We build phase-controlled converters for motor drives, soft starters and industrial ovens.
We need a dual thyristor module: two thyristors in series as one bridge leg, on an electrically isolated base.

1. Volume: 200,000 a year. Factory cost aim: €12, chips included.
2. It replaces TO-240AA modules (20 mm type): 93 × 20 mm on the heat sink, two 6.3 mm holes 80 mm apart for M5 screws, busbar faces 30 mm above the sink.
3. Busbars land on the centre line at 20 mm pitch, in the order AC, plus, minus. AC is 15 mm in from one mounting hole. M5 screws enter from above and reach at most 8 mm below the busbar face.
4. Two twin trigger plugs sit at the minus end, 10.2 mm in from the other hole. They fit IEC 61210 blades, 2.8 × 0.8 mm, 4 mm apart in each pair, with pair centres 9.6 mm apart.
5. Each thyristor blocks 1,600 V repetitive, carries 95 A mean at 50 Hz with the base at 85 °C, and survives a 2,000 A half-sine of 10 ms.
6. Base to greased sink: 0.1 K/W at most for the module.
7. Live parts to base: 2,500 V AC for one minute. Between power terminals: 12 mm creepage and 8 mm clearance.
8. Tightening: 5 Nm at the sink, 3 Nm at the busbars, with no retightening in service.
9. A busbar terminal takes a 100 N pull or a 200 N push; a blade takes 53 N either way.
10. It works in open cabinets with frequent heating and cooling. Outer plastics are flame class V-0. It is exchanged whole, from above.
11. Mass: 120 g at most.

We run furnaces, reflow, wire bonding, potting and electrical test. Our suppliers cover machining, die casting, plastics and rubber moulding, sheet metal, pressing, fasteners, springs, technical ceramics, circuit boards, plating and cable.

**Design reasoning**

## Amperes, watts and newtons

A 95 A mean half-wave is 95 × π/2 = 149 A rms. The AC terminal carries both halves: 149 × √2 = 211 A. The surge is 2,000² × 0.005 s = 20,000 A²s.

I buy 12 × 12 × 0.4 mm chips rated 1,800 V, 106 A and 130 °C, which lose 150 W at full rating. At 95 A that is about 134 W each, and 45 K is available above the 85 °C base.

5 Nm on M5 clamps with 5 / (0.2 × 0.005) = 5,000 N, and 3 Nm with 3,000 N.

## Choices that set the layout

| Question | Chosen | Alternative and why it loses |
|---|---|---|
| Isolation | 0.38 mm alumina: 0.38 / (0.024 × 150 mm²) = 0.11 K/W | 0.1 mm filled polymer at 3 W/mK: 0.22 K/W, 16 K hotter. Aluminium nitride runs cooler, but costs several times as much, against a €12 aim |
| Cathode connection | Copper bridge, 4.2 mm²: 8 K rise in the surge | Eight 0.5 mm aluminium wires: about 118 K |
| Terminal leg | Level arm that flexes | Straight 12 mm² leg: far stiffer than the case, so nearly all of a 100 N pull reaches the solder |
| Mounting | Steel bush | Plastic under a 10 mm washer: 5,000 / 47 mm² = 106 MPa, which creeps |
| Filling | Soft gel below, hard resin above | Gel alone holds no terminal; resin alone strains chips and wires in every heating cycle |

## Two chips facing each other

The ceramic is 16 × 62 mm. Chip centres lie 14.5 mm either side of its middle. Chip 1 sits on the AC land and chip 2 on the minus land. Their bridges point at each other in separate lanes: one reaches the plus land, the other the AC land. Lands are 0.3 mm copper, 1 mm apart and 1 mm from the ceramic's edge.

The narrowest power land is 6.5 × 0.3 = 1.95 mm². At 211 A it makes 0.53 W per mm of length, which crosses the ceramic with a drop of about 1.3 K. The surge heats it about 35 K.

Silicon grows about 3 ppm/K and copper 17. Molybdenum, at 5, therefore lies on both sides of each chip: 0.5 mm below and 1 mm above. A 4 mm hole through the upper plate and the bridge lets a wire reach the central gate. Each gate has its own cathode return lead, apart from the load current.

## A base that ends up flat

The plate is 3 mm hard copper, about 41 g. A 5 mm plate would add 27 g and break the mass limit.

The ceramic shrinks less than copper, so the cooling solder pulls the base hollow. I estimate 0.23 to 0.33 mm, depending on the alloy. The plate is coined 0.35 mm convex, which leaves 0.02 to 0.12 mm convex for the screws to press down.

## Screws that never clamp plastic

Each bush stands on the plate and rises 0.5 mm above the plastic foot. The plastic stays 0.1 mm clear of the plate. The bush neck carries 5,000 / 28.3 mm² = 177 MPa, and the copper under its shoulder 5,000 / 41 mm² = 121 MPa.

On top, an M5 nut floats 0.2 mm below each pad in a hexagonal pocket. Tightening draws it against the pad, so the clamp force runs through metal. A blind well gives the screw 9.5 mm.

## Pulls stop in the resin

Each terminal is 1.2 mm strip. Its 10 mm wide leg has a 2.5 mm hole filled by resin. A 100 N pull shears that peg on two faces: 100 / 9.8 mm² = 10 MPa. A 12.6 mm level arm below lies in gel. I estimate 480 N/mm for the arm and at least 1,700 N/mm for the case, so about 22 N reaches the solder. The fold above is the weak section: 100 N × 6.1 mm / 2.4 mm³ = 254 MPa, about where hard copper yields, unless the busbar holds the pad level. A push goes through the pad into the cover's pedestal. A blade's 1.2 mm peg in the carrier sees 53 / 2.3 mm² = 23 MPa.

The gel swells: 9 cm³ × 0.001/K × 100 K over a 342 mm² air shaft is about 2.6 mm. A dam keeps resin out of the shaft and stands 5.4 mm above the gel.

## Materials and processes

| Pieces | Material | Process and what it asks |
|---|---|---|
| Housing, cover, tab carrier | PBT-GF30 V0 | Injection moulding without slides; draft both ways from the chamber's waist. Bushes and tabs are moulded in |
| Baseplate | Copper ETP, nickel plated | Blank and coin; drill the bush seats, which lie 1.6 mm from the ends |
| Terminals, bridges | Copper ETP; terminals nickel plated | Progressive die; 1 mm inside radius |
| Lands, back foil | Copper OFHC, bare | Blank; 0.5 mm corners |
| Ceramic | Alumina, bare | Tape cast and fired; one thickness |
| Chip spacers and plates | Molybdenum, nickel plated | Blank |
| Tabs | Brass C260, tinned | Blank, pierce, grind the lead-in |
| Bushes | Steel C10C, nickel plated | Cold head, roll the neck |
| Gate wires | Aluminium | Loop from the spool |
| Seal, gel, resin | Silicone, silicone gel, epoxy | Metered; open from above |

Bought: chips, three ISO 4032 M5 nuts and silicone-insulated leads.

## Order of assembly

1. Bond foil and lands to the ceramic near 1,070 °C, with the lands in a nest.
2. Solder the chip stacks and bridges; bond the gate wires.
3. With a lower-melting solder, reflow this circuit onto the baseplate, and the upright terminals and the leads' chip ends onto the circuit.
4. Lay the seal in the housing, fit it and flare the bushes under the plate.
5. Lay in the tab carrier and solder the leads to the tabs.
6. Pour and cure the gel. Pour the resin, set the cover into it and cure.
7. Drop in the nuts, fold the pads over them and test.

## Check against the brief

| Need | Verdict |
|---|---|
| 1 Volume, cost | Not costed. Alumina, stamped lands and slide-free moulds serve both |
| 2 Outline, holes | Met: 93 × 20 × 30 mm; 6.3 mm at 80 mm |
| 3 Busbars | Met: AC, plus, minus at 20 mm pitch, AC 15 mm from its hole; 9.5 mm screw depth for 8 mm |
| 4 Blades | Met: 2.8 × 0.8 mm, 10.2 mm from the hole, 4 mm apart, pair centres 9.6 mm apart |
| 5 Ratings | To be tested. At an estimated 0.30 K/W the junction reaches 85 + 40 = 125 °C. The chips are rated 1,800 V and 2,250 A |
| 6 Base to sink | To be tested; estimate 0.09 K/W |
| 7 Isolation | 2,500 V to be tested. Creepage met at over 14 mm; clearance met at 9.6 mm with strip play |
| 8 Tightening | To be tested, above all the copper under the nuts at 140 MPa or more; first set its temper and work out the preload left after settling |
| 9 Pulls and pushes | Pull not shown: the fold needs thicker strip or a hold-down. The rest to be tested; stresses there are low by calculation |
| 10 Service | Exchange from above met; V-0 needs a grade listed at 0.8 mm or less, as the housing's skirt thins to 0.87 mm; heating cycles to be tested |
| 11 Mass | 95 g nominal, 108 g by a fuller estimate; to be weighed |

Weak spots, the first three still open:
- The inner copper runs at up to 108 A/mm² and relies on a cool sink and cool busbars, whose highest temperature the buyer must give.
- Base flatness depends on the solder alloy, which must be fixed and the coining matched to it.
- Only 0.6 mm of copper remains between each countersink and the plate's end; if flaring splits it, the countersink must shrink.
- The potted module cannot be repaired.

design.py (build123d, millimetres) builds the pieces and their assembly, and ends with product, the parts list, where each made piece names the folder of its shop programs. Its other words: joins: how the copies of a body hold; order: each copy with the way it comes from, and how far; stands: false if it is held, hung or bolted down; mounted: what a wall, door or bench holds; part_of: the larger machine; in_place: wound, tied or threaded where it sits; yearly: how many are made in a year; spec: the ratings, loads, sizes and flows of such a product; tools: tool points with their payload; harnesses: wires and cables with their ends, holds and runs, cut to length.

FILE: design.py
"""Dual thyristor module, 106 A, 1800 V. It lies along y with its control tabs at -y; z = 0 is the heat sink."""
from math import cos, radians, tan

from build123d import *


# Mates: TO-240AA base (module 20) on the heat sink, M5 busbar screws on top
LENGTH, WIDTH, HEIGHT = 93, 20, 30
MOUNT_D, MOUNT_YS = 6.3, (-40, 40)
AC_Y, PITCH = 25, 20
PLUS_Y, MINUS_Y = AC_Y - PITCH, AC_Y - 2 * PITCH
TERMINAL_YS = AC_Y, PLUS_Y, MINUS_Y
NUT_D, NUT_AF, NUT_H, NUT_CHAMFER = 5, 8, 4.7, 0.6

# Power terminals
STRIP_T, BEND_R, LEG_X = 1.2, 1, -6.1
PAD_W, PAD_TIP, PAD_CUT, PAD_HOLE = 10, 6.7, (2, 1.3), (6.6, 5.8)
SOLE_W, SOLE_TIP, SOLE_Y, PLUS_SOLE_Y = 8, 0.7, 25, -3
RISER_X, ARM_Z, ANCHOR_D, ANCHOR_Z = 6.5, 9.8, 2.5, 15.8
CRANK_FAR, CRANK_NEAR, CRANK_R = (4, -1.2), (-3.6, 1.6), 1

# Baseplate and bushes
BASE_W, BASE_L, BASE_T, BASE_R, BASE_PLAY = 17.8, 90.8, 3, 1.5, 0.2
RECESS_W, RECESS_L = BASE_W + 2 * BASE_PLAY, BASE_L + 2 * BASE_PLAY
BOW = 0.35  # coined convex between the screws; the cooling solder takes most of it back
SEAL_L, SEAL_T, SEAL_LAP = 68, 0.4, 1.5
BUSH_D, BUSH_H, MOUTH_CUT, BUSH_EDGE = 10.5, 4.5, 0.5, 0.2
NECK_D, COLLAR_T, SEAT_D, SPIGOT_D, SPIGOT_L, SINK_DEPTH = 8.7, 1.2, 7.6, 7.3, 2.8, 1

# Housing
DRAFT, WALL, PLAY, CORNER_R, INNER_R, EDGE_R = 0.5, 1.6, 0.1, 2, 0.8, 0.3
SKIRT_Z, FOOT_Z, TOE_Z, SEAM_Z, STEP_Z = 0.2, 7, 11.4, 20.5, 22
BODY_L, STEP_Y, STEP_LEAN, FOOT_W, FOOT_R = 67, 31, 0.3, 16.2, 0.5
BODY_W = WIDTH - 2 * (SEAM_Z - SKIRT_Z) * tan(radians(DRAFT))
ROOM_W, ROOM_L, WAIST_Z, RIB_T, REST_X, REST_Z = 16.6, 64.8, 12.4, 1, 4.5, 13.4

# Soft gel below and hard resin above; a dam keeps the resin off an air shaft, into which the gel swells
GEL_Z, RESIN_Z, LEDGE_Z, LEDGE_W, LEDGE_L = 13.6, 18.3, 15.2, 0.7, 50
DAM_X, DAM_Y, DAM_Z, DAM_T, DAM_PLAY = 0, -17, 19, 1.2, 0.3

# Cover
RIM_Z, DECK_Z, PEDESTAL_Z, BARRIER_Z = 24.7, 25.8, HEIGHT - STRIP_T, 28.8
BARRIER_Y, BARRIER_T, BARRIER_CUT, WELL_FLOOR, DECK_R = -27.3, 1.2, 1.1, 1, 0.5
RIM_T = 0.9  # the wells' rim is thickened so that it fills
PEDESTAL_BACK, PEDESTAL_FRONT, PEDESTAL_L, PEDESTAL_CUT, PEDESTAL_R = -9.7, 7.5, 12, (2.3, 1.8), 0.8
LIP_W, LIP_L, LIP_Z, LIP_T = ROOM_W - PLAY, ROOM_L - PLAY, 16.9, 0.8
PARTITION_YS, FROM_Y = (PLUS_Y - PITCH / 2, PLUS_Y + PITCH / 2), (Align.CENTER, Align.MIN)
POCKET_PLAY, SCREW_ROOM_D, SCREW_DEPTH, BOSS_WALL, NUT_FLOAT = 0.15, 5.6, 9.5, 1.2, 0.2
SLOT_PLAY, SLOT_LEAD, FOLD_EASE = 0.2, 0.4, 0.6
NUT_Z = PEDESTAL_Z - NUT_FLOAT - NUT_H

# Substrate and chip stacks
CERAMIC_W, CERAMIC_L, CERAMIC_T, FOIL_T, GAP, LAND_R = 16, 62, 0.38, 0.3, 1, 0.5
CHIP_Y, CHIP_W, CHIP_T, GATE_D, GROOVE_W, GROOVE_DEPTH = 14.5, 12, 0.4, 2.2, 0.5, 0.1
SPACER_W, SPACER_T, PLATE_W, PLATE_T, GATE_HOLE = 11.4, 0.5, 10, 1, 4
BRIDGE_T, BRIDGE_ARM, BRIDGE_KNEE, BRIDGE_REACH, BRIDGE_ANGLE = 1, 4.2, 6.8, 13, 45
BOND_D, BOND_SPAN, BOND_FOOT, BOND_RISE, BOND_ANGLE, BOND_R, BOND_SKEW = 0.3, 10, 1.2, 2.8, 70, 0.6, 18
LAND_X, LAND_Y = CERAMIC_W / 2 - GAP, CERAMIC_L / 2 - GAP
SEAT_IN, SEAT_OUT = CHIP_Y - CHIP_W / 2, CHIP_Y + CHIP_W / 2
LANE_W, LANE_X = LAND_X - GAP / 2, (LAND_X + GAP / 2) / 2
GATE_L, GATE_Y = LAND_Y - SEAT_OUT - GAP, (LAND_Y + SEAT_OUT + GAP) / 2
CERAMIC_Z = BASE_T + FOIL_T  # the solder between the layers has no thickness
LAND_Z = CERAMIC_Z + CERAMIC_T
SPACER_Z = LAND_Z + FOIL_T
CHIP_Z = SPACER_Z + SPACER_T
PLATE_Z = CHIP_Z + CHIP_T
BRIDGE_Z = PLATE_Z + PLATE_T

# Control tabs: IEC 61210 quick-connect blades, 2.8 x 0.8
TAB_W, TAB_T, TAB_XS, TAB_Y, TAB_TOP = 2.8, 0.8, (-6.8, -2.8, 2.8, 6.8), -29.8, 29
TAB_HOLE, TAB_HOLE_DOWN, TAB_CUT, TAB_LEAD, TAB_ANGLE = 1.2, 1.8, 0.5, 0.8, 12
TAB_BEVEL = TAB_LEAD * tan(radians(TAB_ANGLE))
TAIL_W, TAIL_L, KEY_UP, CARRIER_L, CARRIER_H = 1.6, 5.5, 0.5, 5, 3.2
CARRIER_Z = REST_Z + CARRIER_H / 2
TAB_L = TAB_TOP - CARRIER_Z
TAB = [(-TAB_W / 2, -TAIL_W / 2), (TAIL_L, -TAIL_W / 2), (TAIL_L, TAIL_W / 2), (TAB_W / 2, TAIL_W / 2),
       (TAB_W / 2, TAB_L - TAB_LEAD), (TAB_W / 2 - TAB_CUT, TAB_L), (TAB_CUT - TAB_W / 2, TAB_L), (-TAB_W / 2, TAB_L - TAB_LEAD)]
TAB_PLACES = [Plane.YZ.offset(x).location for x in TAB_XS]

# Chip 1 sits on the AC land and chip 2 on the minus land; their bridges point at each other
STACKS = [Pos(0, CHIP_Y) * Rot(0, 0, 180), Pos(0, -CHIP_Y)]
BOND_Z = PLATE_Z + 0.4 * BOND_D  # the bonding wedge squeezes the wire's feet
BONDS = [Pos(0, s * CHIP_Y, BOND_Z) * Rot(0, 0, s * (90 + BOND_SKEW)) for s in (1, -1)]
GATE_LANDS = [Pos(-LANE_X, s * GATE_Y, LAND_Z) for s in (1, -1)]


def rectangle(w, l):
    return [(-w / 2, -l / 2), (w / 2, -l / 2), (w / 2, l / 2), (-w / 2, l / 2)]


# Outlines and middle lines of the copper inside
BACK_FOIL = rectangle(CERAMIC_W - GAP, CERAMIC_L - GAP)
GATE_LAND = rectangle(LANE_W, GATE_L)
PLUS_LAND = rectangle(LANE_W, 2 * (SEAT_IN - GAP))
MINUS_LAND = [(GAP / 2, -LAND_Y), (LAND_X, -LAND_Y), (LAND_X, -SEAT_IN), (-LAND_X, -SEAT_IN),
              (-LAND_X, -SEAT_OUT), (GAP / 2, -SEAT_OUT)]
AC_LAND = [(-LAND_X, GAP - SEAT_IN), (-GAP / 2, GAP - SEAT_IN), (-GAP / 2, SEAT_IN), (LAND_X, SEAT_IN),
           (LAND_X, LAND_Y), (GAP / 2, LAND_Y), (GAP / 2, SEAT_OUT), (-LAND_X, SEAT_OUT)]
BRIDGE = [*rectangle(PLATE_W, PLATE_W)[:3], (BRIDGE_ARM - PLATE_W / 2, PLATE_W / 2),
          (BRIDGE_ARM - PLATE_W / 2, BRIDGE_REACH), (-PLATE_W / 2, BRIDGE_REACH)]
BRIDGE_DROP, BOND_DROP = BRIDGE_Z - SPACER_Z, PLATE_Z - SPACER_Z
BRIDGE_LINE = [(-PLATE_W / 2, 0), (BRIDGE_KNEE, 0),
               (BRIDGE_KNEE + BRIDGE_DROP / tan(radians(BRIDGE_ANGLE)), -BRIDGE_DROP), (BRIDGE_REACH, -BRIDGE_DROP)]
BOND_RUN = 1 / tan(radians(BOND_ANGLE))
BOND_LINE = [(-BOND_FOOT / 2, 0), (BOND_FOOT / 2, 0), (BOND_FOOT / 2 + BOND_RISE * BOND_RUN, BOND_RISE),
             (BOND_SPAN - BOND_FOOT - (BOND_RISE + BOND_DROP) * BOND_RUN, BOND_RISE),
             (BOND_SPAN - BOND_FOOT, -BOND_DROP), (BOND_SPAN, -BOND_DROP)]


def flat(outline, radius, thickness, hole=0):
    """A blank with round corners, and a hole in its middle if one is given."""
    with BuildPart() as blank:
        with BuildSketch() as shape:
            Polygon(*outline, align=None)
            fillet(shape.vertices(), radius)
            if hole:
                Circle(hole / 2, mode=Mode.SUBTRACT)
        extrude(amount=thickness)
    return blank.part


def bent_section(line, thickness):
    """The section of a strip that is bent along a middle line."""
    with BuildSketch() as section:
        with BuildLine():
            FilletPolyline(*line, radius=BEND_R + thickness / 2)
        trace(line_width=thickness)
    return section.sketch


def chamber():
    """The room inside the housing; it opens both ways from the waist, where the mould's halves meet."""
    with BuildPart() as room:
        with BuildSketch(Plane.XY.offset(WAIST_Z)):
            RectangleRounded(ROOM_W, ROOM_L, INNER_R)
        extrude(amount=WAIST_Z, both=True, taper=-DRAFT)
    return room.part


def bays():
    """The rooms under the cover: one for each power terminal and one for each pair of tabs"""
    back, width = BARRIER_Y + BARRIER_T, LIP_W - 2 * LIP_T
    with BuildPart() as rooms:
        with BuildSketch(Plane.XY.offset(LIP_Z)):
            with Locations((0, back)):
                Rectangle(width, AC_Y + PEDESTAL_L / 2 - back, align=FROM_Y)
            with Locations(*[(0, y) for y in PARTITION_YS]):
                Rectangle(WIDTH, BARRIER_T, mode=Mode.SUBTRACT)
        extrude(amount=DECK_Z - WALL - LIP_Z, taper=DRAFT)
        with BuildSketch(Plane.XY.offset(LIP_Z)):
            with Locations((0, BARRIER_Y)):
                Rectangle(width, LIP_L / 2 - LIP_T + BARRIER_Y, align=(Align.CENTER, Align.MAX))
            Rectangle(BARRIER_T, LENGTH, mode=Mode.SUBTRACT)
        extrude(amount=SEAM_Z - LIP_Z, taper=DRAFT)
    return rooms.part


def make_baseplate():
    """Hard-rolled copper, coined convex by BOW; drawn as the solder has pulled it flat"""
    with BuildPart() as plate:
        with BuildSketch():
            RectangleRounded(BASE_W, BASE_L, BASE_R)
        extrude(amount=BASE_T)
        with Locations(*[Pos(0, y) * Rot(180, 0, 0) for y in MOUNT_YS]):
            CounterSinkHole(SEAT_D / 2, SEAT_D / 2 + SINK_DEPTH, counter_sink_angle=90)
    return plate.part


def make_housing():
    end, toe, bush = BODY_L / 2, LENGTH / 2, make_bush()
    with BuildPart() as housing:
        with BuildSketch(Plane.XY.offset(SKIRT_Z)):
            RectangleRounded(WIDTH, LENGTH, CORNER_R)
        extrude(amount=HEIGHT, taper=DRAFT)
        # Sloping gussets and the stepped seam
        with BuildSketch(Plane.YZ):
            Polygon((-toe, 0), (toe, 0), (toe, TOE_Z), (end, STEP_Z), (STEP_Y + STEP_LEAN, STEP_Z),
                    (STEP_Y, SEAM_Z), (-end, SEAM_Z), (-toe, TOE_Z), align=None)
        extrude(amount=WIDTH, both=True, mode=Mode.INTERSECT)
        fillet(housing.edges().filter_by_position(Axis.Z, TOE_Z, SEAM_Z - 1), EDGE_R)
        # A foot between each pair of gussets
        with BuildSketch(Plane.XY.offset(STEP_Z)):
            with GridLocations(0, BODY_L + WIDTH, 1, 2):
                RectangleRounded(FOOT_W, WIDTH, INNER_R)
        extrude(amount=FOOT_Z - STEP_Z, taper=DRAFT, mode=Mode.SUBTRACT)
        floor = housing.edges().filter_by_position(Axis.Z, FOOT_Z - 0.01, FOOT_Z + 0.01)
        fillet(floor.filter_by_position(Axis.Y, CORNER_R - toe, toe - CORNER_R), FOOT_R)
        add(chamber(), mode=Mode.SUBTRACT)
        # Recess that leaves the baseplate to the bushes' shoulders, rebate for the seal and coring under the feet
        with BuildSketch():
            RectangleRounded(RECESS_W, RECESS_L, BASE_R)
        extrude(amount=BASE_T + PLAY, mode=Mode.SUBTRACT)
        with BuildSketch(Plane.XY.offset(BASE_T)):
            Rectangle(RECESS_W, SEAL_L)
        extrude(amount=SEAL_T, mode=Mode.SUBTRACT)
        with BuildSketch(Plane.XY.offset(BASE_T)):
            with Locations(*[(0, y) for y in MOUNT_YS]):
                RectangleRounded(FOOT_W, toe - end - 2 * WALL, INNER_R)
                Circle(BUSH_D / 2 + WALL, mode=Mode.SUBTRACT)
        extrude(amount=FOOT_Z - WALL - BASE_T, mode=Mode.SUBTRACT)
        # The feet are moulded round the bushes and fill their necks
        with Locations(*[(0, y, BASE_T) for y in MOUNT_YS]):
            Hole(SPIGOT_D / 2)
            add(bush, mode=Mode.SUBTRACT)
        # Dam round the air shaft
        side, far = (ROOM_W + RIB_T) / 2, (ROOM_L + RIB_T) / 2
        with BuildSketch(Plane.XY.offset(WAIST_Z)):
            Polygon((DAM_X, DAM_Y), (side, DAM_Y), (side, DAM_Y + DAM_T), (DAM_X + DAM_T, DAM_Y + DAM_T),
                    (DAM_X + DAM_T, far), (DAM_X, far), align=None)
        extrude(amount=DAM_Z - WAIST_Z, taper=DRAFT)
        # Ledge beside the terminals' legs, which keys the resin down
        with BuildSketch(Plane.XY.offset(LEDGE_Z)), Locations((-ROOM_W / 2, PLUS_Y)):
            Rectangle(2 * LEDGE_W, LEDGE_L)
        extrude(amount=RIB_T, taper=DRAFT)
        # Rests and guides for the tab carrier
        with BuildSketch(Plane.XY.offset(WAIST_Z)):
            with Locations((0, TAB_Y - RIB_T / 2)), GridLocations(2 * REST_X, 0, 2, 1):
                Rectangle(WALL, CARRIER_L)
        extrude(amount=REST_Z - WAIST_Z, taper=DRAFT)
        with BuildSketch(Plane.XY.offset(WAIST_Z)):
            with Locations((0, TAB_Y + (CARRIER_L + RIB_T) / 2 + PLAY)), GridLocations(ROOM_W, 0, 2, 1):
                Rectangle(WALL, RIB_T)
        extrude(amount=REST_Z + CARRIER_H - WAIST_Z, taper=DRAFT)
    return housing.part


def make_cover():
    end, back, under = BODY_L / 2, BARRIER_Y + BARRIER_T, DECK_Z - WALL
    places = [(0, y) for y in TERMINAL_YS]
    with BuildPart() as cover:
        # Deck, with the seam's step at its far end
        with BuildSketch(Plane.XY.offset(SEAM_Z)):
            RectangleRounded(BODY_W, BODY_L, DECK_R + PLAY)
        extrude(amount=DECK_Z - SEAM_Z, taper=DRAFT)
        fillet(cover.edges().group_by(Axis.Z)[-1], DECK_R)
        with BuildSketch(Plane.YZ):
            Polygon((STEP_Y - PLAY, SEAM_Z), (end, SEAM_Z), (end, STEP_Z), (STEP_Y + STEP_LEAN - PLAY, STEP_Z), align=None)
        extrude(amount=WIDTH, both=True, mode=Mode.SUBTRACT)
        # Two plug wells, with a rib between them and a barrier behind
        with BuildSketch(Plane.XY.offset(SEAM_Z)), Locations((0, -end)):
            Rectangle(BODY_W, end + back, align=FROM_Y)
        extrude(amount=BARRIER_Z - SEAM_Z, taper=DRAFT)
        top = cover.edges().group_by(Axis.Z)[-1]
        chamfer(top.sort_by(Axis.Y)[:3], BARRIER_CUT)
        for rim, floor in ((-WALL, RIM_Z), (RIM_T, SEAM_Z + WELL_FLOOR)):
            with BuildSketch(Plane.XY.offset(BARRIER_Z)):
                with Locations((BARRIER_T / 2, BARRIER_Y)):
                    Rectangle((BODY_W - BARRIER_T) / 2 - rim, end + BARRIER_Y - rim, align=(Align.MIN, Align.MAX))
                mirror(about=Plane.YZ)
            extrude(amount=floor - BARRIER_Z, taper=DRAFT, mode=Mode.SUBTRACT)
        fillet(cover.edges().filter_by_position(Axis.Z, SEAM_Z + 1, RIM_Z - 1).sort_by(Axis.Y)[:2], EDGE_R)
        with Locations(*[(x, TAB_Y, SEAM_Z) for x in TAB_XS]):
            Box(TAB_T + 2 * POCKET_PLAY, TAB_W + 2 * POCKET_PLAY, 2 * WELL_FLOOR, mode=Mode.SUBTRACT)
        # Three pedestals, which run out to the deck's edge behind and carry the pads
        half, (cut_x, cut_y) = PEDESTAL_L / 2, PEDESTAL_CUT
        with BuildSketch(*[Plane((0, y, DECK_Z - DECK_R)) for y in TERMINAL_YS]) as pedestal:
            Polygon((PEDESTAL_BACK, -half), (PEDESTAL_FRONT - cut_x, -half), (PEDESTAL_FRONT, cut_y - half),
                    (PEDESTAL_FRONT, half - cut_y), (PEDESTAL_FRONT - cut_x, half), (PEDESTAL_BACK, half), align=None)
            fillet(pedestal.vertices().group_by(Axis.X)[0], PEDESTAL_R)
        extrude(amount=PEDESTAL_Z - DECK_Z + DECK_R, taper=2 * DRAFT)
        fillet(cover.edges().filter_by_position(Axis.Z, PEDESTAL_Z - 0.01, PEDESTAL_Z + 0.01), EDGE_R)
        # The lip and its partitions dip into the wet resin, which holds the cover and shuts off each bay
        with BuildPart():
            with BuildSketch(Plane.XY.offset(LIP_Z)):
                RectangleRounded(LIP_W, LIP_L, INNER_R)
            extrude(amount=STEP_Z - LIP_Z, taper=-DRAFT)
            with Locations((0, 0, SEAM_Z)):
                Box(WIDTH, LENGTH, HEIGHT, align=(Align.CENTER, Align.MAX, Align.MIN), mode=Mode.SUBTRACT)
        add(bays(), mode=Mode.SUBTRACT)
        with BuildSketch(Plane.XY.offset(LIP_Z)), Locations((DAM_X - DAM_PLAY, DAM_Y - DAM_PLAY)):
            Rectangle(WIDTH, LENGTH, align=Align.MIN)
        extrude(amount=DAM_Z + DAM_PLAY - LIP_Z, taper=DRAFT, mode=Mode.SUBTRACT)
        # Bosses with a nut pocket and a blind well for the screw's tip
        pocket = NUT_AF / 2 + POCKET_PLAY
        for wall, start, mode in ((BOSS_WALL, under, Mode.ADD), (0, PEDESTAL_Z, Mode.SUBTRACT)):
            with BuildSketch(Plane.XY.offset(start)), Locations(*places):
                RegularPolygon(pocket + wall, 6, major_radius=False, rotation=30)
            extrude(amount=NUT_Z - wall - start, taper=DRAFT, mode=mode)
            with BuildSketch(Plane.XY.offset(start)), Locations(*places):
                Circle(SCREW_ROOM_D / 2 + wall)
            extrude(amount=HEIGHT - SCREW_DEPTH - wall - start, taper=DRAFT, mode=mode)
        # Terminal slots, with a funnel below, and eased where the strip folds
        slot, mouth = STRIP_T / 2 + SLOT_PLAY, NUT_Z - BOSS_WALL
        with BuildSketch(*[Plane.XZ.offset(-y) for y in TERMINAL_YS]), Locations((LEG_X, 0)):
            Polygon((-slot - SLOT_LEAD, under), (0, mouth), (slot + SLOT_LEAD, mouth), (slot, DECK_Z),
                    (slot + PLAY / 2, PEDESTAL_Z - FOLD_EASE), (slot + FOLD_EASE, PEDESTAL_Z),
                    (-slot - PLAY / 2, PEDESTAL_Z), (-slot, DECK_Z), align=None)
        extrude(amount=PAD_W / 2 + SLOT_PLAY, both=True, mode=Mode.SUBTRACT)
    return cover.part


def make_bush():
    """A hollow rivet, flared into the baseplate's countersink. Its shoulder, at z = 0, bears the mounting screw's force."""
    bore, spigot = MOUNT_D / 2, SPIGOT_D / 2
    knee = SINK_DEPTH - BASE_T + (SEAT_D - SPIGOT_D) / 2
    flare = SPIGOT_L + knee
    with BuildPart() as bush:
        with BuildSketch(Plane.XZ) as section:
            Polygon((bore, knee), (bore + flare, -SPIGOT_L), (spigot + flare, -SPIGOT_L), (spigot, knee), (spigot, 0),
                    (BUSH_D / 2, 0), (BUSH_D / 2, BUSH_H), (bore, BUSH_H), align=None)
            chamfer(section.vertices().group_by(Axis.Y)[-1].sort_by(Axis.X)[0], MOUTH_CUT)
            fillet(section.vertices().group_by(Axis.Y)[-1].sort_by(Axis.X)[-1], BUSH_EDGE)
            with Locations((BUSH_D / 2, BUSH_H / 2)):
                Rectangle(BUSH_D - NECK_D, BUSH_H - 2 * COLLAR_T, mode=Mode.SUBTRACT)
        revolve(axis=Axis.Z)
    return bush.part


def make_base_seal():
    """A bead of adhesive in the housing's rebate, which the baseplate spreads round its long edges"""
    with BuildPart() as seal:
        with BuildSketch(Plane.XY.offset(BASE_T - SEAL_LAP)):
            Rectangle(RECESS_W, SEAL_L)
        extrude(amount=SEAL_LAP + SEAL_T)
        add([chamber(), make_baseplate()], mode=Mode.SUBTRACT)
    return seal.part


def make_ceramic():
    return flat(rectangle(CERAMIC_W, CERAMIC_L), LAND_R, CERAMIC_T)


# The copper is direct-bonded to bare alumina; its pattern is stamped and nested instead of etched
def make_back_foil():
    return flat(BACK_FOIL, LAND_R, FOIL_T)


def make_ac_land():
    return flat(AC_LAND, LAND_R, FOIL_T)


def make_plus_land():
    return flat(PLUS_LAND, LAND_R, FOIL_T)


def make_minus_land():
    return flat(MINUS_LAND, LAND_R, FOIL_T)


def make_gate_land():
    return flat(GATE_LAND, LAND_R, FOIL_T)


def make_anode_spacer():
    return flat(rectangle(SPACER_W, SPACER_W), LAND_R, SPACER_T)


def make_thyristor_chip():
    """Anode below; on top the cathode, a ring groove round the central gate, and the passivated rim."""
    with BuildPart() as chip:
        with BuildSketch():
            Rectangle(CHIP_W, CHIP_W)
        extrude(amount=CHIP_T)
        with BuildSketch(Plane.XY.offset(CHIP_T)):
            RectangleRounded(SPACER_W, SPACER_W, LAND_R + GROOVE_W)
            RectangleRounded(SPACER_W - 2 * GROOVE_W, SPACER_W - 2 * GROOVE_W, LAND_R, mode=Mode.SUBTRACT)
            Circle(GATE_D / 2 + GROOVE_W)
            Circle(GATE_D / 2, mode=Mode.SUBTRACT)
        extrude(amount=-GROOVE_DEPTH, mode=Mode.SUBTRACT)
    return chip.part


def make_cathode_plate():
    return flat(rectangle(PLATE_W, PLATE_W), LAND_R, PLATE_T, GATE_HOLE)


def make_cathode_bridge():
    with BuildPart() as bridge:
        with BuildSketch(Plane.YZ), Locations((0, BRIDGE_T / 2)):
            add(bent_section(BRIDGE_LINE, BRIDGE_T))
        extrude(amount=PLATE_W, both=True)
        with BuildSketch() as plan:
            Polygon(*BRIDGE, align=None)
            fillet(plan.vertices(), LAND_R)
            Circle(GATE_HOLE / 2, mode=Mode.SUBTRACT)
        extrude(amount=PLATE_W, both=True, mode=Mode.INTERSECT)
    return bridge.part


def make_gate_wire():
    with BuildPart() as wire:
        with BuildLine(Plane.XZ) as loop:
            FilletPolyline(*BOND_LINE, radius=BOND_R)
        with BuildSketch(Plane(loop.line @ 0, z_dir=loop.line % 0)):
            Circle(BOND_D / 2)
        sweep()
    return wire.part


def crank(shift):
    """The corners of a terminal's arm, as (x, y): along its far edge to the leg, and back along its near edge."""
    return ([(CRANK_FAR[0], shift + SOLE_W / 2), (CRANK_FAR[1], PAD_W / 2)],
            [(CRANK_NEAR[0], -PAD_W / 2), (CRANK_NEAR[1], shift - SOLE_W / 2)])


def terminal(shift):
    """A pad folded over its nut, and a leg that the resin anchors by its hole. Below, a level arm flexes in the gel
    and keeps strain off the sole, which lies shift along y from the pad."""
    low, high = SPACER_Z + STRIP_T / 2, HEIGHT - STRIP_T / 2
    (far, near), (cut_x, cut_y) = crank(shift), PAD_CUT
    line = [(SOLE_TIP, low), (RISER_X, low), (RISER_X, ARM_Z), (LEG_X, ARM_Z), (LEG_X, high), (PAD_TIP, high)]
    with BuildPart() as strip:
        # The widths of arm, sole and leg, cut to the bent section
        with BuildSketch(Plane.XY.offset(ARM_Z)) as arm:
            Polygon((WIDTH, shift + SOLE_W / 2), *far, (-WIDTH, PAD_W / 2), (-WIDTH, -PAD_W / 2), *near,
                    (WIDTH, shift - SOLE_W / 2), align=None)
            fillet(arm.vertices().filter_by_position(Axis.X, LEG_X, RISER_X), CRANK_R)
        extrude(amount=STRIP_T, both=True)
        with Locations((0, shift, ARM_Z - STRIP_T)):
            Box(WIDTH, SOLE_W, HEIGHT, align=(Align.CENTER, Align.CENTER, Align.MAX))
        with Locations((0, 0, ARM_Z + STRIP_T)):
            Box(WIDTH, PAD_W, HEIGHT, align=(Align.CENTER, Align.CENTER, Align.MIN))
        with BuildSketch(Plane.XZ):
            add(bent_section(line, STRIP_T))
        extrude(amount=PITCH, both=True, mode=Mode.INTERSECT)
        with Locations(Pos(LEG_X, 0, ANCHOR_Z) * Rot(0, 90, 0)):
            Hole(ANCHOR_D / 2)
        with BuildSketch(Plane.XY.offset(HEIGHT)):
            Polygon((PAD_TIP, PAD_W / 2 - cut_y), (PAD_TIP, PAD_W / 2), (PAD_TIP - cut_x, PAD_W / 2), align=None)
            mirror(about=Plane.XZ)
            SlotOverall(*PAD_HOLE)
        extrude(amount=-STRIP_T, mode=Mode.SUBTRACT)
    return strip.part


def make_ac_terminal():
    return terminal(SOLE_Y - AC_Y)


def make_plus_terminal():
    return terminal(PLUS_SOLE_Y - PLUS_Y)


def make_minus_terminal():
    return terminal(-SOLE_Y - MINUS_Y)


def make_control_tab():
    """A pierced blade along y with a bevelled tip; its lower hole and its solder tail key it in the carrier."""
    with BuildPart() as tab:
        with BuildSketch() as blade:
            Polygon(*TAB, align=None)
            fillet(blade.vertices().sort_by(Axis.Y)[:4], TAB_T / 2)
            with Locations((0, TAB_L - TAB_HOLE_DOWN), (0, KEY_UP)):
                Circle(TAB_HOLE / 2, mode=Mode.SUBTRACT)
        extrude(amount=TAB_T / 2, both=True)
        with BuildSketch(Plane.YZ):
            Polygon((TAB_L, TAB_T / 2 - TAB_BEVEL), (TAB_L, TAB_T / 2), (TAB_L - TAB_LEAD, TAB_T / 2), align=None)
            mirror(about=Plane.XZ)
        extrude(amount=TAB_W, both=True, mode=Mode.SUBTRACT)
    return tab.part


def make_tab_carrier():
    """It spaces the tabs until the resin has set round it"""
    tab = make_control_tab()
    with BuildPart() as carrier:
        with BuildSketch():
            RectangleRounded(ROOM_W - 2 * PLAY, CARRIER_L, INNER_R - PLAY)
        extrude(amount=CARRIER_H / 2, both=True, taper=2 * DRAFT)
        add([place * tab for place in TAB_PLACES], mode=Mode.SUBTRACT)
    return carrier.part


def make_nut():
    with BuildPart() as nut:
        with BuildSketch():
            Circle(NUT_AF / 2 / cos(radians(30)) + PLAY)
        extrude(amount=NUT_H)
        chamfer(nut.edges().filter_by(GeomType.CIRCLE), NUT_CHAMFER)
        with BuildSketch():
            RegularPolygon(NUT_AF / 2, 6, major_radius=False)
            Circle(NUT_D / 2, mode=Mode.SUBTRACT)
        extrude(amount=NUT_H, mode=Mode.INTERSECT)
    return nut.part


def lands():
    """The substrate's pattern; the alumina between and round the lands stays bare."""
    return [Pos(0, 0, LAND_Z) * make_ac_land(), Pos(LANE_X, 0, LAND_Z) * make_plus_land(),
            Pos(0, 0, LAND_Z) * make_minus_land(), *[place * make_gate_land() for place in GATE_LANDS]]


def fill(low, high, covered):
    """What is poured into the chamber between two levels; the leads' ways through it are not cut out"""
    fitted = [make_housing(), Pos(0, TAB_Y, CARRIER_Z) * make_tab_carrier(), Pos(0, AC_Y) * make_ac_terminal(),
              Pos(0, PLUS_Y) * make_plus_terminal(), Pos(0, MINUS_Y) * make_minus_terminal()]
    with BuildPart() as layer:
        with BuildSketch(Plane.XY.offset(low)):
            Rectangle(WIDTH, LENGTH)
        extrude(amount=high - low)
        add(chamber(), mode=Mode.INTERSECT)
        for piece in fitted + covered:
            add(piece, mode=Mode.SUBTRACT)
    return layer.solids().sort_by(SortBy.VOLUME)[-1]  # what the dam cuts off stays empty


def make_gel():
    """It covers the circuit, the terminals' arms and the leads"""
    stack = [(SPACER_Z, make_anode_spacer()), (CHIP_Z, make_thyristor_chip()),
             (PLATE_Z, make_cathode_plate()), (BRIDGE_Z, make_cathode_bridge())]
    return fill(BASE_T, GEL_Z, [
        Pos(0, 0, BASE_T) * make_back_foil(), Pos(0, 0, CERAMIC_Z) * make_ceramic(), *lands(),
        *[place * Pos(0, 0, z) * piece for place in STACKS for z, piece in stack], *[place * make_gate_wire() for place in BONDS]])


def make_resin():
    """Poured on the cured gel, outside the dam. It ties legs, tabs and cover to the housing and buries the tails"""
    return fill(GEL_Z, RESIN_Z, [make_cover(), *[Pos(0, TAB_Y, CARRIER_Z) * place * make_control_tab() for place in TAB_PLACES]])


if __name__ == "__main__":
    assembly = Compound(children=[
        Location() * make_baseplate(),  # Baseplate-1
        Pos(0, 0, BASE_T) * make_back_foil(),  # Back foil-1
        Pos(0, 0, CERAMIC_Z) * make_ceramic(),  # Ceramic-1
        Pos(0, 0, LAND_Z) * make_ac_land(),  # AC land-1
        Pos(LANE_X, 0, LAND_Z) * make_plus_land(),  # Plus land-1
        Pos(0, 0, LAND_Z) * make_minus_land(),  # Minus land-1
        *[place * make_gate_land() for place in GATE_LANDS],  # Gate land
        *[place * Pos(0, 0, SPACER_Z) * make_anode_spacer() for place in STACKS],  # Anode spacer
        *[place * Pos(0, 0, CHIP_Z) * make_thyristor_chip() for place in STACKS],  # Thyristor chip
        *[place * Pos(0, 0, PLATE_Z) * make_cathode_plate() for place in STACKS],  # Cathode plate
        *[place * Pos(0, 0, BRIDGE_Z) * make_cathode_bridge() for place in STACKS],  # Cathode bridge
        *[place * make_gate_wire() for place in BONDS],  # Gate wire
        Pos(0, AC_Y) * make_ac_terminal(),  # AC terminal-1
        Pos(0, PLUS_Y) * make_plus_terminal(),  # Plus terminal-1
        Pos(0, MINUS_Y) * make_minus_terminal(),  # Minus terminal-1
        Location() * make_base_seal(),  # Base seal-1
        Location() * make_housing(),  # Housing-1
        *[Pos(0, y, BASE_T) * make_bush() for y in MOUNT_YS],  # Bush
        Pos(0, TAB_Y, CARRIER_Z) * make_tab_carrier(),  # Tab carrier-1
        *[Pos(0, TAB_Y, CARRIER_Z) * place * make_control_tab() for place in TAB_PLACES],  # Control tab
        Location() * make_gel(),  # Gel-1
        Location() * make_resin(),  # Resin-1
        Location() * make_cover(),  # Cover-1
        *[Pos(0, y, NUT_Z) * Rot(0, 0, 30) * make_nut() for y in TERMINAL_YS],  # Nut
    ])


def made(material, finish, *names, **more):
    return {name: {"folder": name.lower().replace(" ", "_"), "material": material, "finish": finish, **more} for name in names}


def down(*copies):
    return {"put": list(copies), "from": [0, 0, 1], "travel": 45}


def lead(net, colour, tab, out, way, on, at, up):
    """A control lead. Its chip end is reflowed with the terminals, before the housing goes on; its other end is
    soldered to the tip of a tab's tail, which lies open from above"""
    tail = [TAB_XS[tab - 1], TAB_Y + TAIL_L, CARRIER_Z]
    return {"name": f"Lead {net}", "after": "AC terminal-1",
            "ends": {"tab": {"on": f"Control tab-{tab}", "by": "solder", "at": tail, "out": out, "after": "@control"},
                     "chip": {"on": on, "by": "solder", "at": at, "out": up}},
            "runs": [{"via": ["tab", *way, "chip"], "dressed": True}],
            "wires": [[net, "tab.1", "chip.1", f"AWG26 silicone 3000 V {colour}", 0.15]]}


LANDS = ["AC land-1", "Plus land-1", "Minus land-1", "Gate land-1", "Gate land-2"]
TERMINALS = ["AC terminal-1", "Plus terminal-1", "Minus terminal-1"]
TABS = [f"Control tab-{n}" for n in (1, 2, 3, 4)]
LAYERS = ["Anode spacer", "Thyristor chip", "Cathode plate", "Cathode bridge"]
SENSE, SENSE_Z = 3.3, BRIDGE_Z + BRIDGE_T  # where the cathode leads sit on the bridges
LEAD_Z = (ARM_Z + STRIP_T / 2 + WAIST_Z) / 2  # the leads run in the gel, over the arms and under the dam

product = {
    "name": "Dual thyristor module 106 A 1800 V",
    "yearly": 200000,
    "part_of": "power converter",
    "stands": False,
    "mounted": ["Baseplate-1"],  # bolted to the converter's heat sink, which earths it; the fuse is the converter's too
    "pieces": {
        **made("PBT-GF30 V0", "#e9e7d8 plastic", "Housing", "Cover", "Tab carrier"),
        **made("copper ETP", "nickel", "Baseplate"),  # in the hard temper R290, which yields at 250 MPa or more
        **made("copper ETP", "nickel", "AC terminal", "Plus terminal", "Minus terminal", set=True),
        **made("copper ETP", "copper", "Cathode bridge"),
        **made("copper OFHC", "copper", "Back foil", "AC land", "Plus land", "Minus land", "Gate land"),
        **made("ceramic Al2O3", "white ceramic", "Ceramic"),
        **made("molybdenum", "nickel", "Anode spacer", "Cathode plate"),
        **made("aluminium 1350", "aluminium", "Gate wire"),
        **made("brass C260", "tin", "Control tab"),
        **made("cold-heading steel C10C", "nickel", "Bush", set=True),
        **made("silicone", "grey silicone", "Base seal"),  # room-curing silicone adhesive, itself the glue
        **made("silicone gel", "clear", "Gel"),
        **made("cast epoxy", "black plastic", "Resin"),
        "Thyristor chip": {"bought": "thyristor chip 1800 V 106 A, 12 x 12 x 0.4, centre gate, solderable, 150 W",
                           "material": "crystal silicon", "finish": "dark grey", "grams": 0.13},
        "Nut": {"bought": "ISO4032 M5"},
    },
    "joins": [
        *[[copy, "Ceramic-1", "braze"] for copy in ["Back foil-1", *LANDS]],
        *[[f"{a}-{n}", f"{b}-{n}", "solder"] for n in (1, 2) for a, b in zip(LAYERS, LAYERS[1:])],
        ["Anode spacer-1", "AC land-1", "solder"], ["Cathode bridge-1", "Plus land-1", "solder"],
        ["Anode spacer-2", "Minus land-1", "solder"], ["Cathode bridge-2", "AC land-1", "solder"],
        *[[copy, land, "solder"] for copy, land in zip(TERMINALS, LANDS)],
        ["Back foil-1", "Baseplate-1", "solder"],
        *[[f"Gate wire-{n}", f"{end}-{n}", "weld"] for n in (1, 2) for end in ("Thyristor chip", "Gate land")],
        ["Base seal-1", "Baseplate-1", "glue"], ["Base seal-1", "Housing-1", "glue"],
        ["Gel-1", "Housing-1", "glue"],  # the gel only clings to what it wets, and bears no load
        ["Housing-1", "Bush-1", "overmould"], ["Housing-1", "Bush-2", "overmould"],
        ["Bush-1", "Baseplate-1", "stake"], ["Bush-2", "Baseplate-1", "stake"],
        *[["Tab carrier-1", tab, "overmould"] for tab in TABS],
        *[["Resin-1", copy, "glue"] for copy in ["Housing-1", "Cover-1", "Tab carrier-1", *TERMINALS, *TABS]],
    ],
    "order": [
        # A nest holds the lands in their pattern through the furnace, and a jig the terminals through the reflow
        {"group": "substrate", "steps": [{"put": ["Back foil-1"]}, down("Ceramic-1"), down(*LANDS)]},
        {"group": "circuit", "steps": [{"put": ["@substrate"]}, *[down(f"{layer}-1", f"{layer}-2") for layer in LAYERS],
                                       down("Gate wire-1", "Gate wire-2")]},
        {"put": ["Baseplate-1"]}, down("@circuit"), down(*TERMINALS),
        # Housing and carrier are moulded round their inserts, not slid onto them
        {"group": "case", "steps": [{"put": ["Bush-1", "Bush-2"]}, down("Housing-1"), {"put": ["Base seal-1"], "in_place": "poured"}]},
        down("@case"),
        {"group": "control", "steps": [{"put": TABS}, down("Tab carrier-1")]}, down("@control"),
        {"put": ["Gel-1"], "in_place": "poured"}, {"put": ["Resin-1"], "in_place": "poured"},
        down("Cover-1"), down("Nut-1", "Nut-2", "Nut-3"),
        # The terminals stand upright until here, and are folded over the nuts once the resin is hard
    ],
    "harnesses": [
        lead("G1", "yellow", 4, [-0.3, 1, -0.7], [58, [6.3, -17, LEAD_Z], [6.3, 7, LEAD_Z], [-5.5, 16, 10], [-5.5, 20, 7.8]],
             "Gate land-1", [-5.5, GATE_Y + 2, SPACER_Z], [0, -1, 0.5]),
        lead("K1", "red", 3, [0, 1, -0.7], [36, [4.3, -17, LEAD_Z], [4.3, 4, LEAD_Z]],
             "Cathode bridge-1", [SENSE, CHIP_Y - SENSE, SENSE_Z], [0, -1, 1]),
        lead("G2", "yellow", 2, [0, 0.6, -1], [10.5],
             "Gate land-2", [-LANE_X, -GATE_Y - 2, SPACER_Z], [0, 0.6, 1]),
        lead("K2", "red", 1, [1, 0.7, -0.7], [18, [-2, -19.5, LEAD_Z], [1.5, -13.5, LEAD_Z]],
             "Cathode bridge-2", [SENSE, SENSE - CHIP_Y, SENSE_Z], [0, 0, 1]),
    ],
    "spec": {
        "size": [WIDTH, LENGTH, HEIGHT], "grams": 95,
        # volts is the repetitive peak, amps the mean of each chip, and ka the 10 ms surge
        "volts": 1800, "amps": 106, "hz": 50, "ka": 2.25, "watts_lost": 300, "ip": 0,
        "cooling": "conduction through the baseplate to a heat sink",
        "mates": [["Baseplate-1", "module 20"], *[[f"Nut-{n}", "M5"] for n in (1, 2, 3)],
                  *[[tab, "quick-connect tab 2.8 x 0.8"] for tab in TABS]],
        # M5 mounting screws at 5 Nm, a busbar's pull, a screwdriver's thrust, and a receptacle pushed on or pulled off
        "loads": [*[{"on": f"Bush-{n}", "newtons": 5000, "way": [0, 0, -1]} for n in (1, 2)],
                  {"on": TERMINALS[1], "newtons": 100, "way": [0, 0, 1]}, {"on": TERMINALS[2], "newtons": 200, "way": [0, 0, -1]},
                  {"on": TABS[0], "newtons": 53, "way": [0, 0, -1]}, {"on": TABS[3], "newtons": 53, "way": [0, 0, 1]}],
        # The five screws that free it, two at the base and three at the busbars, belong to the converter
        "swap": {"pull": [0, 0, 1], "grip": "Housing-1", "release": "screws", "live": False, "tools": True},
    },
}
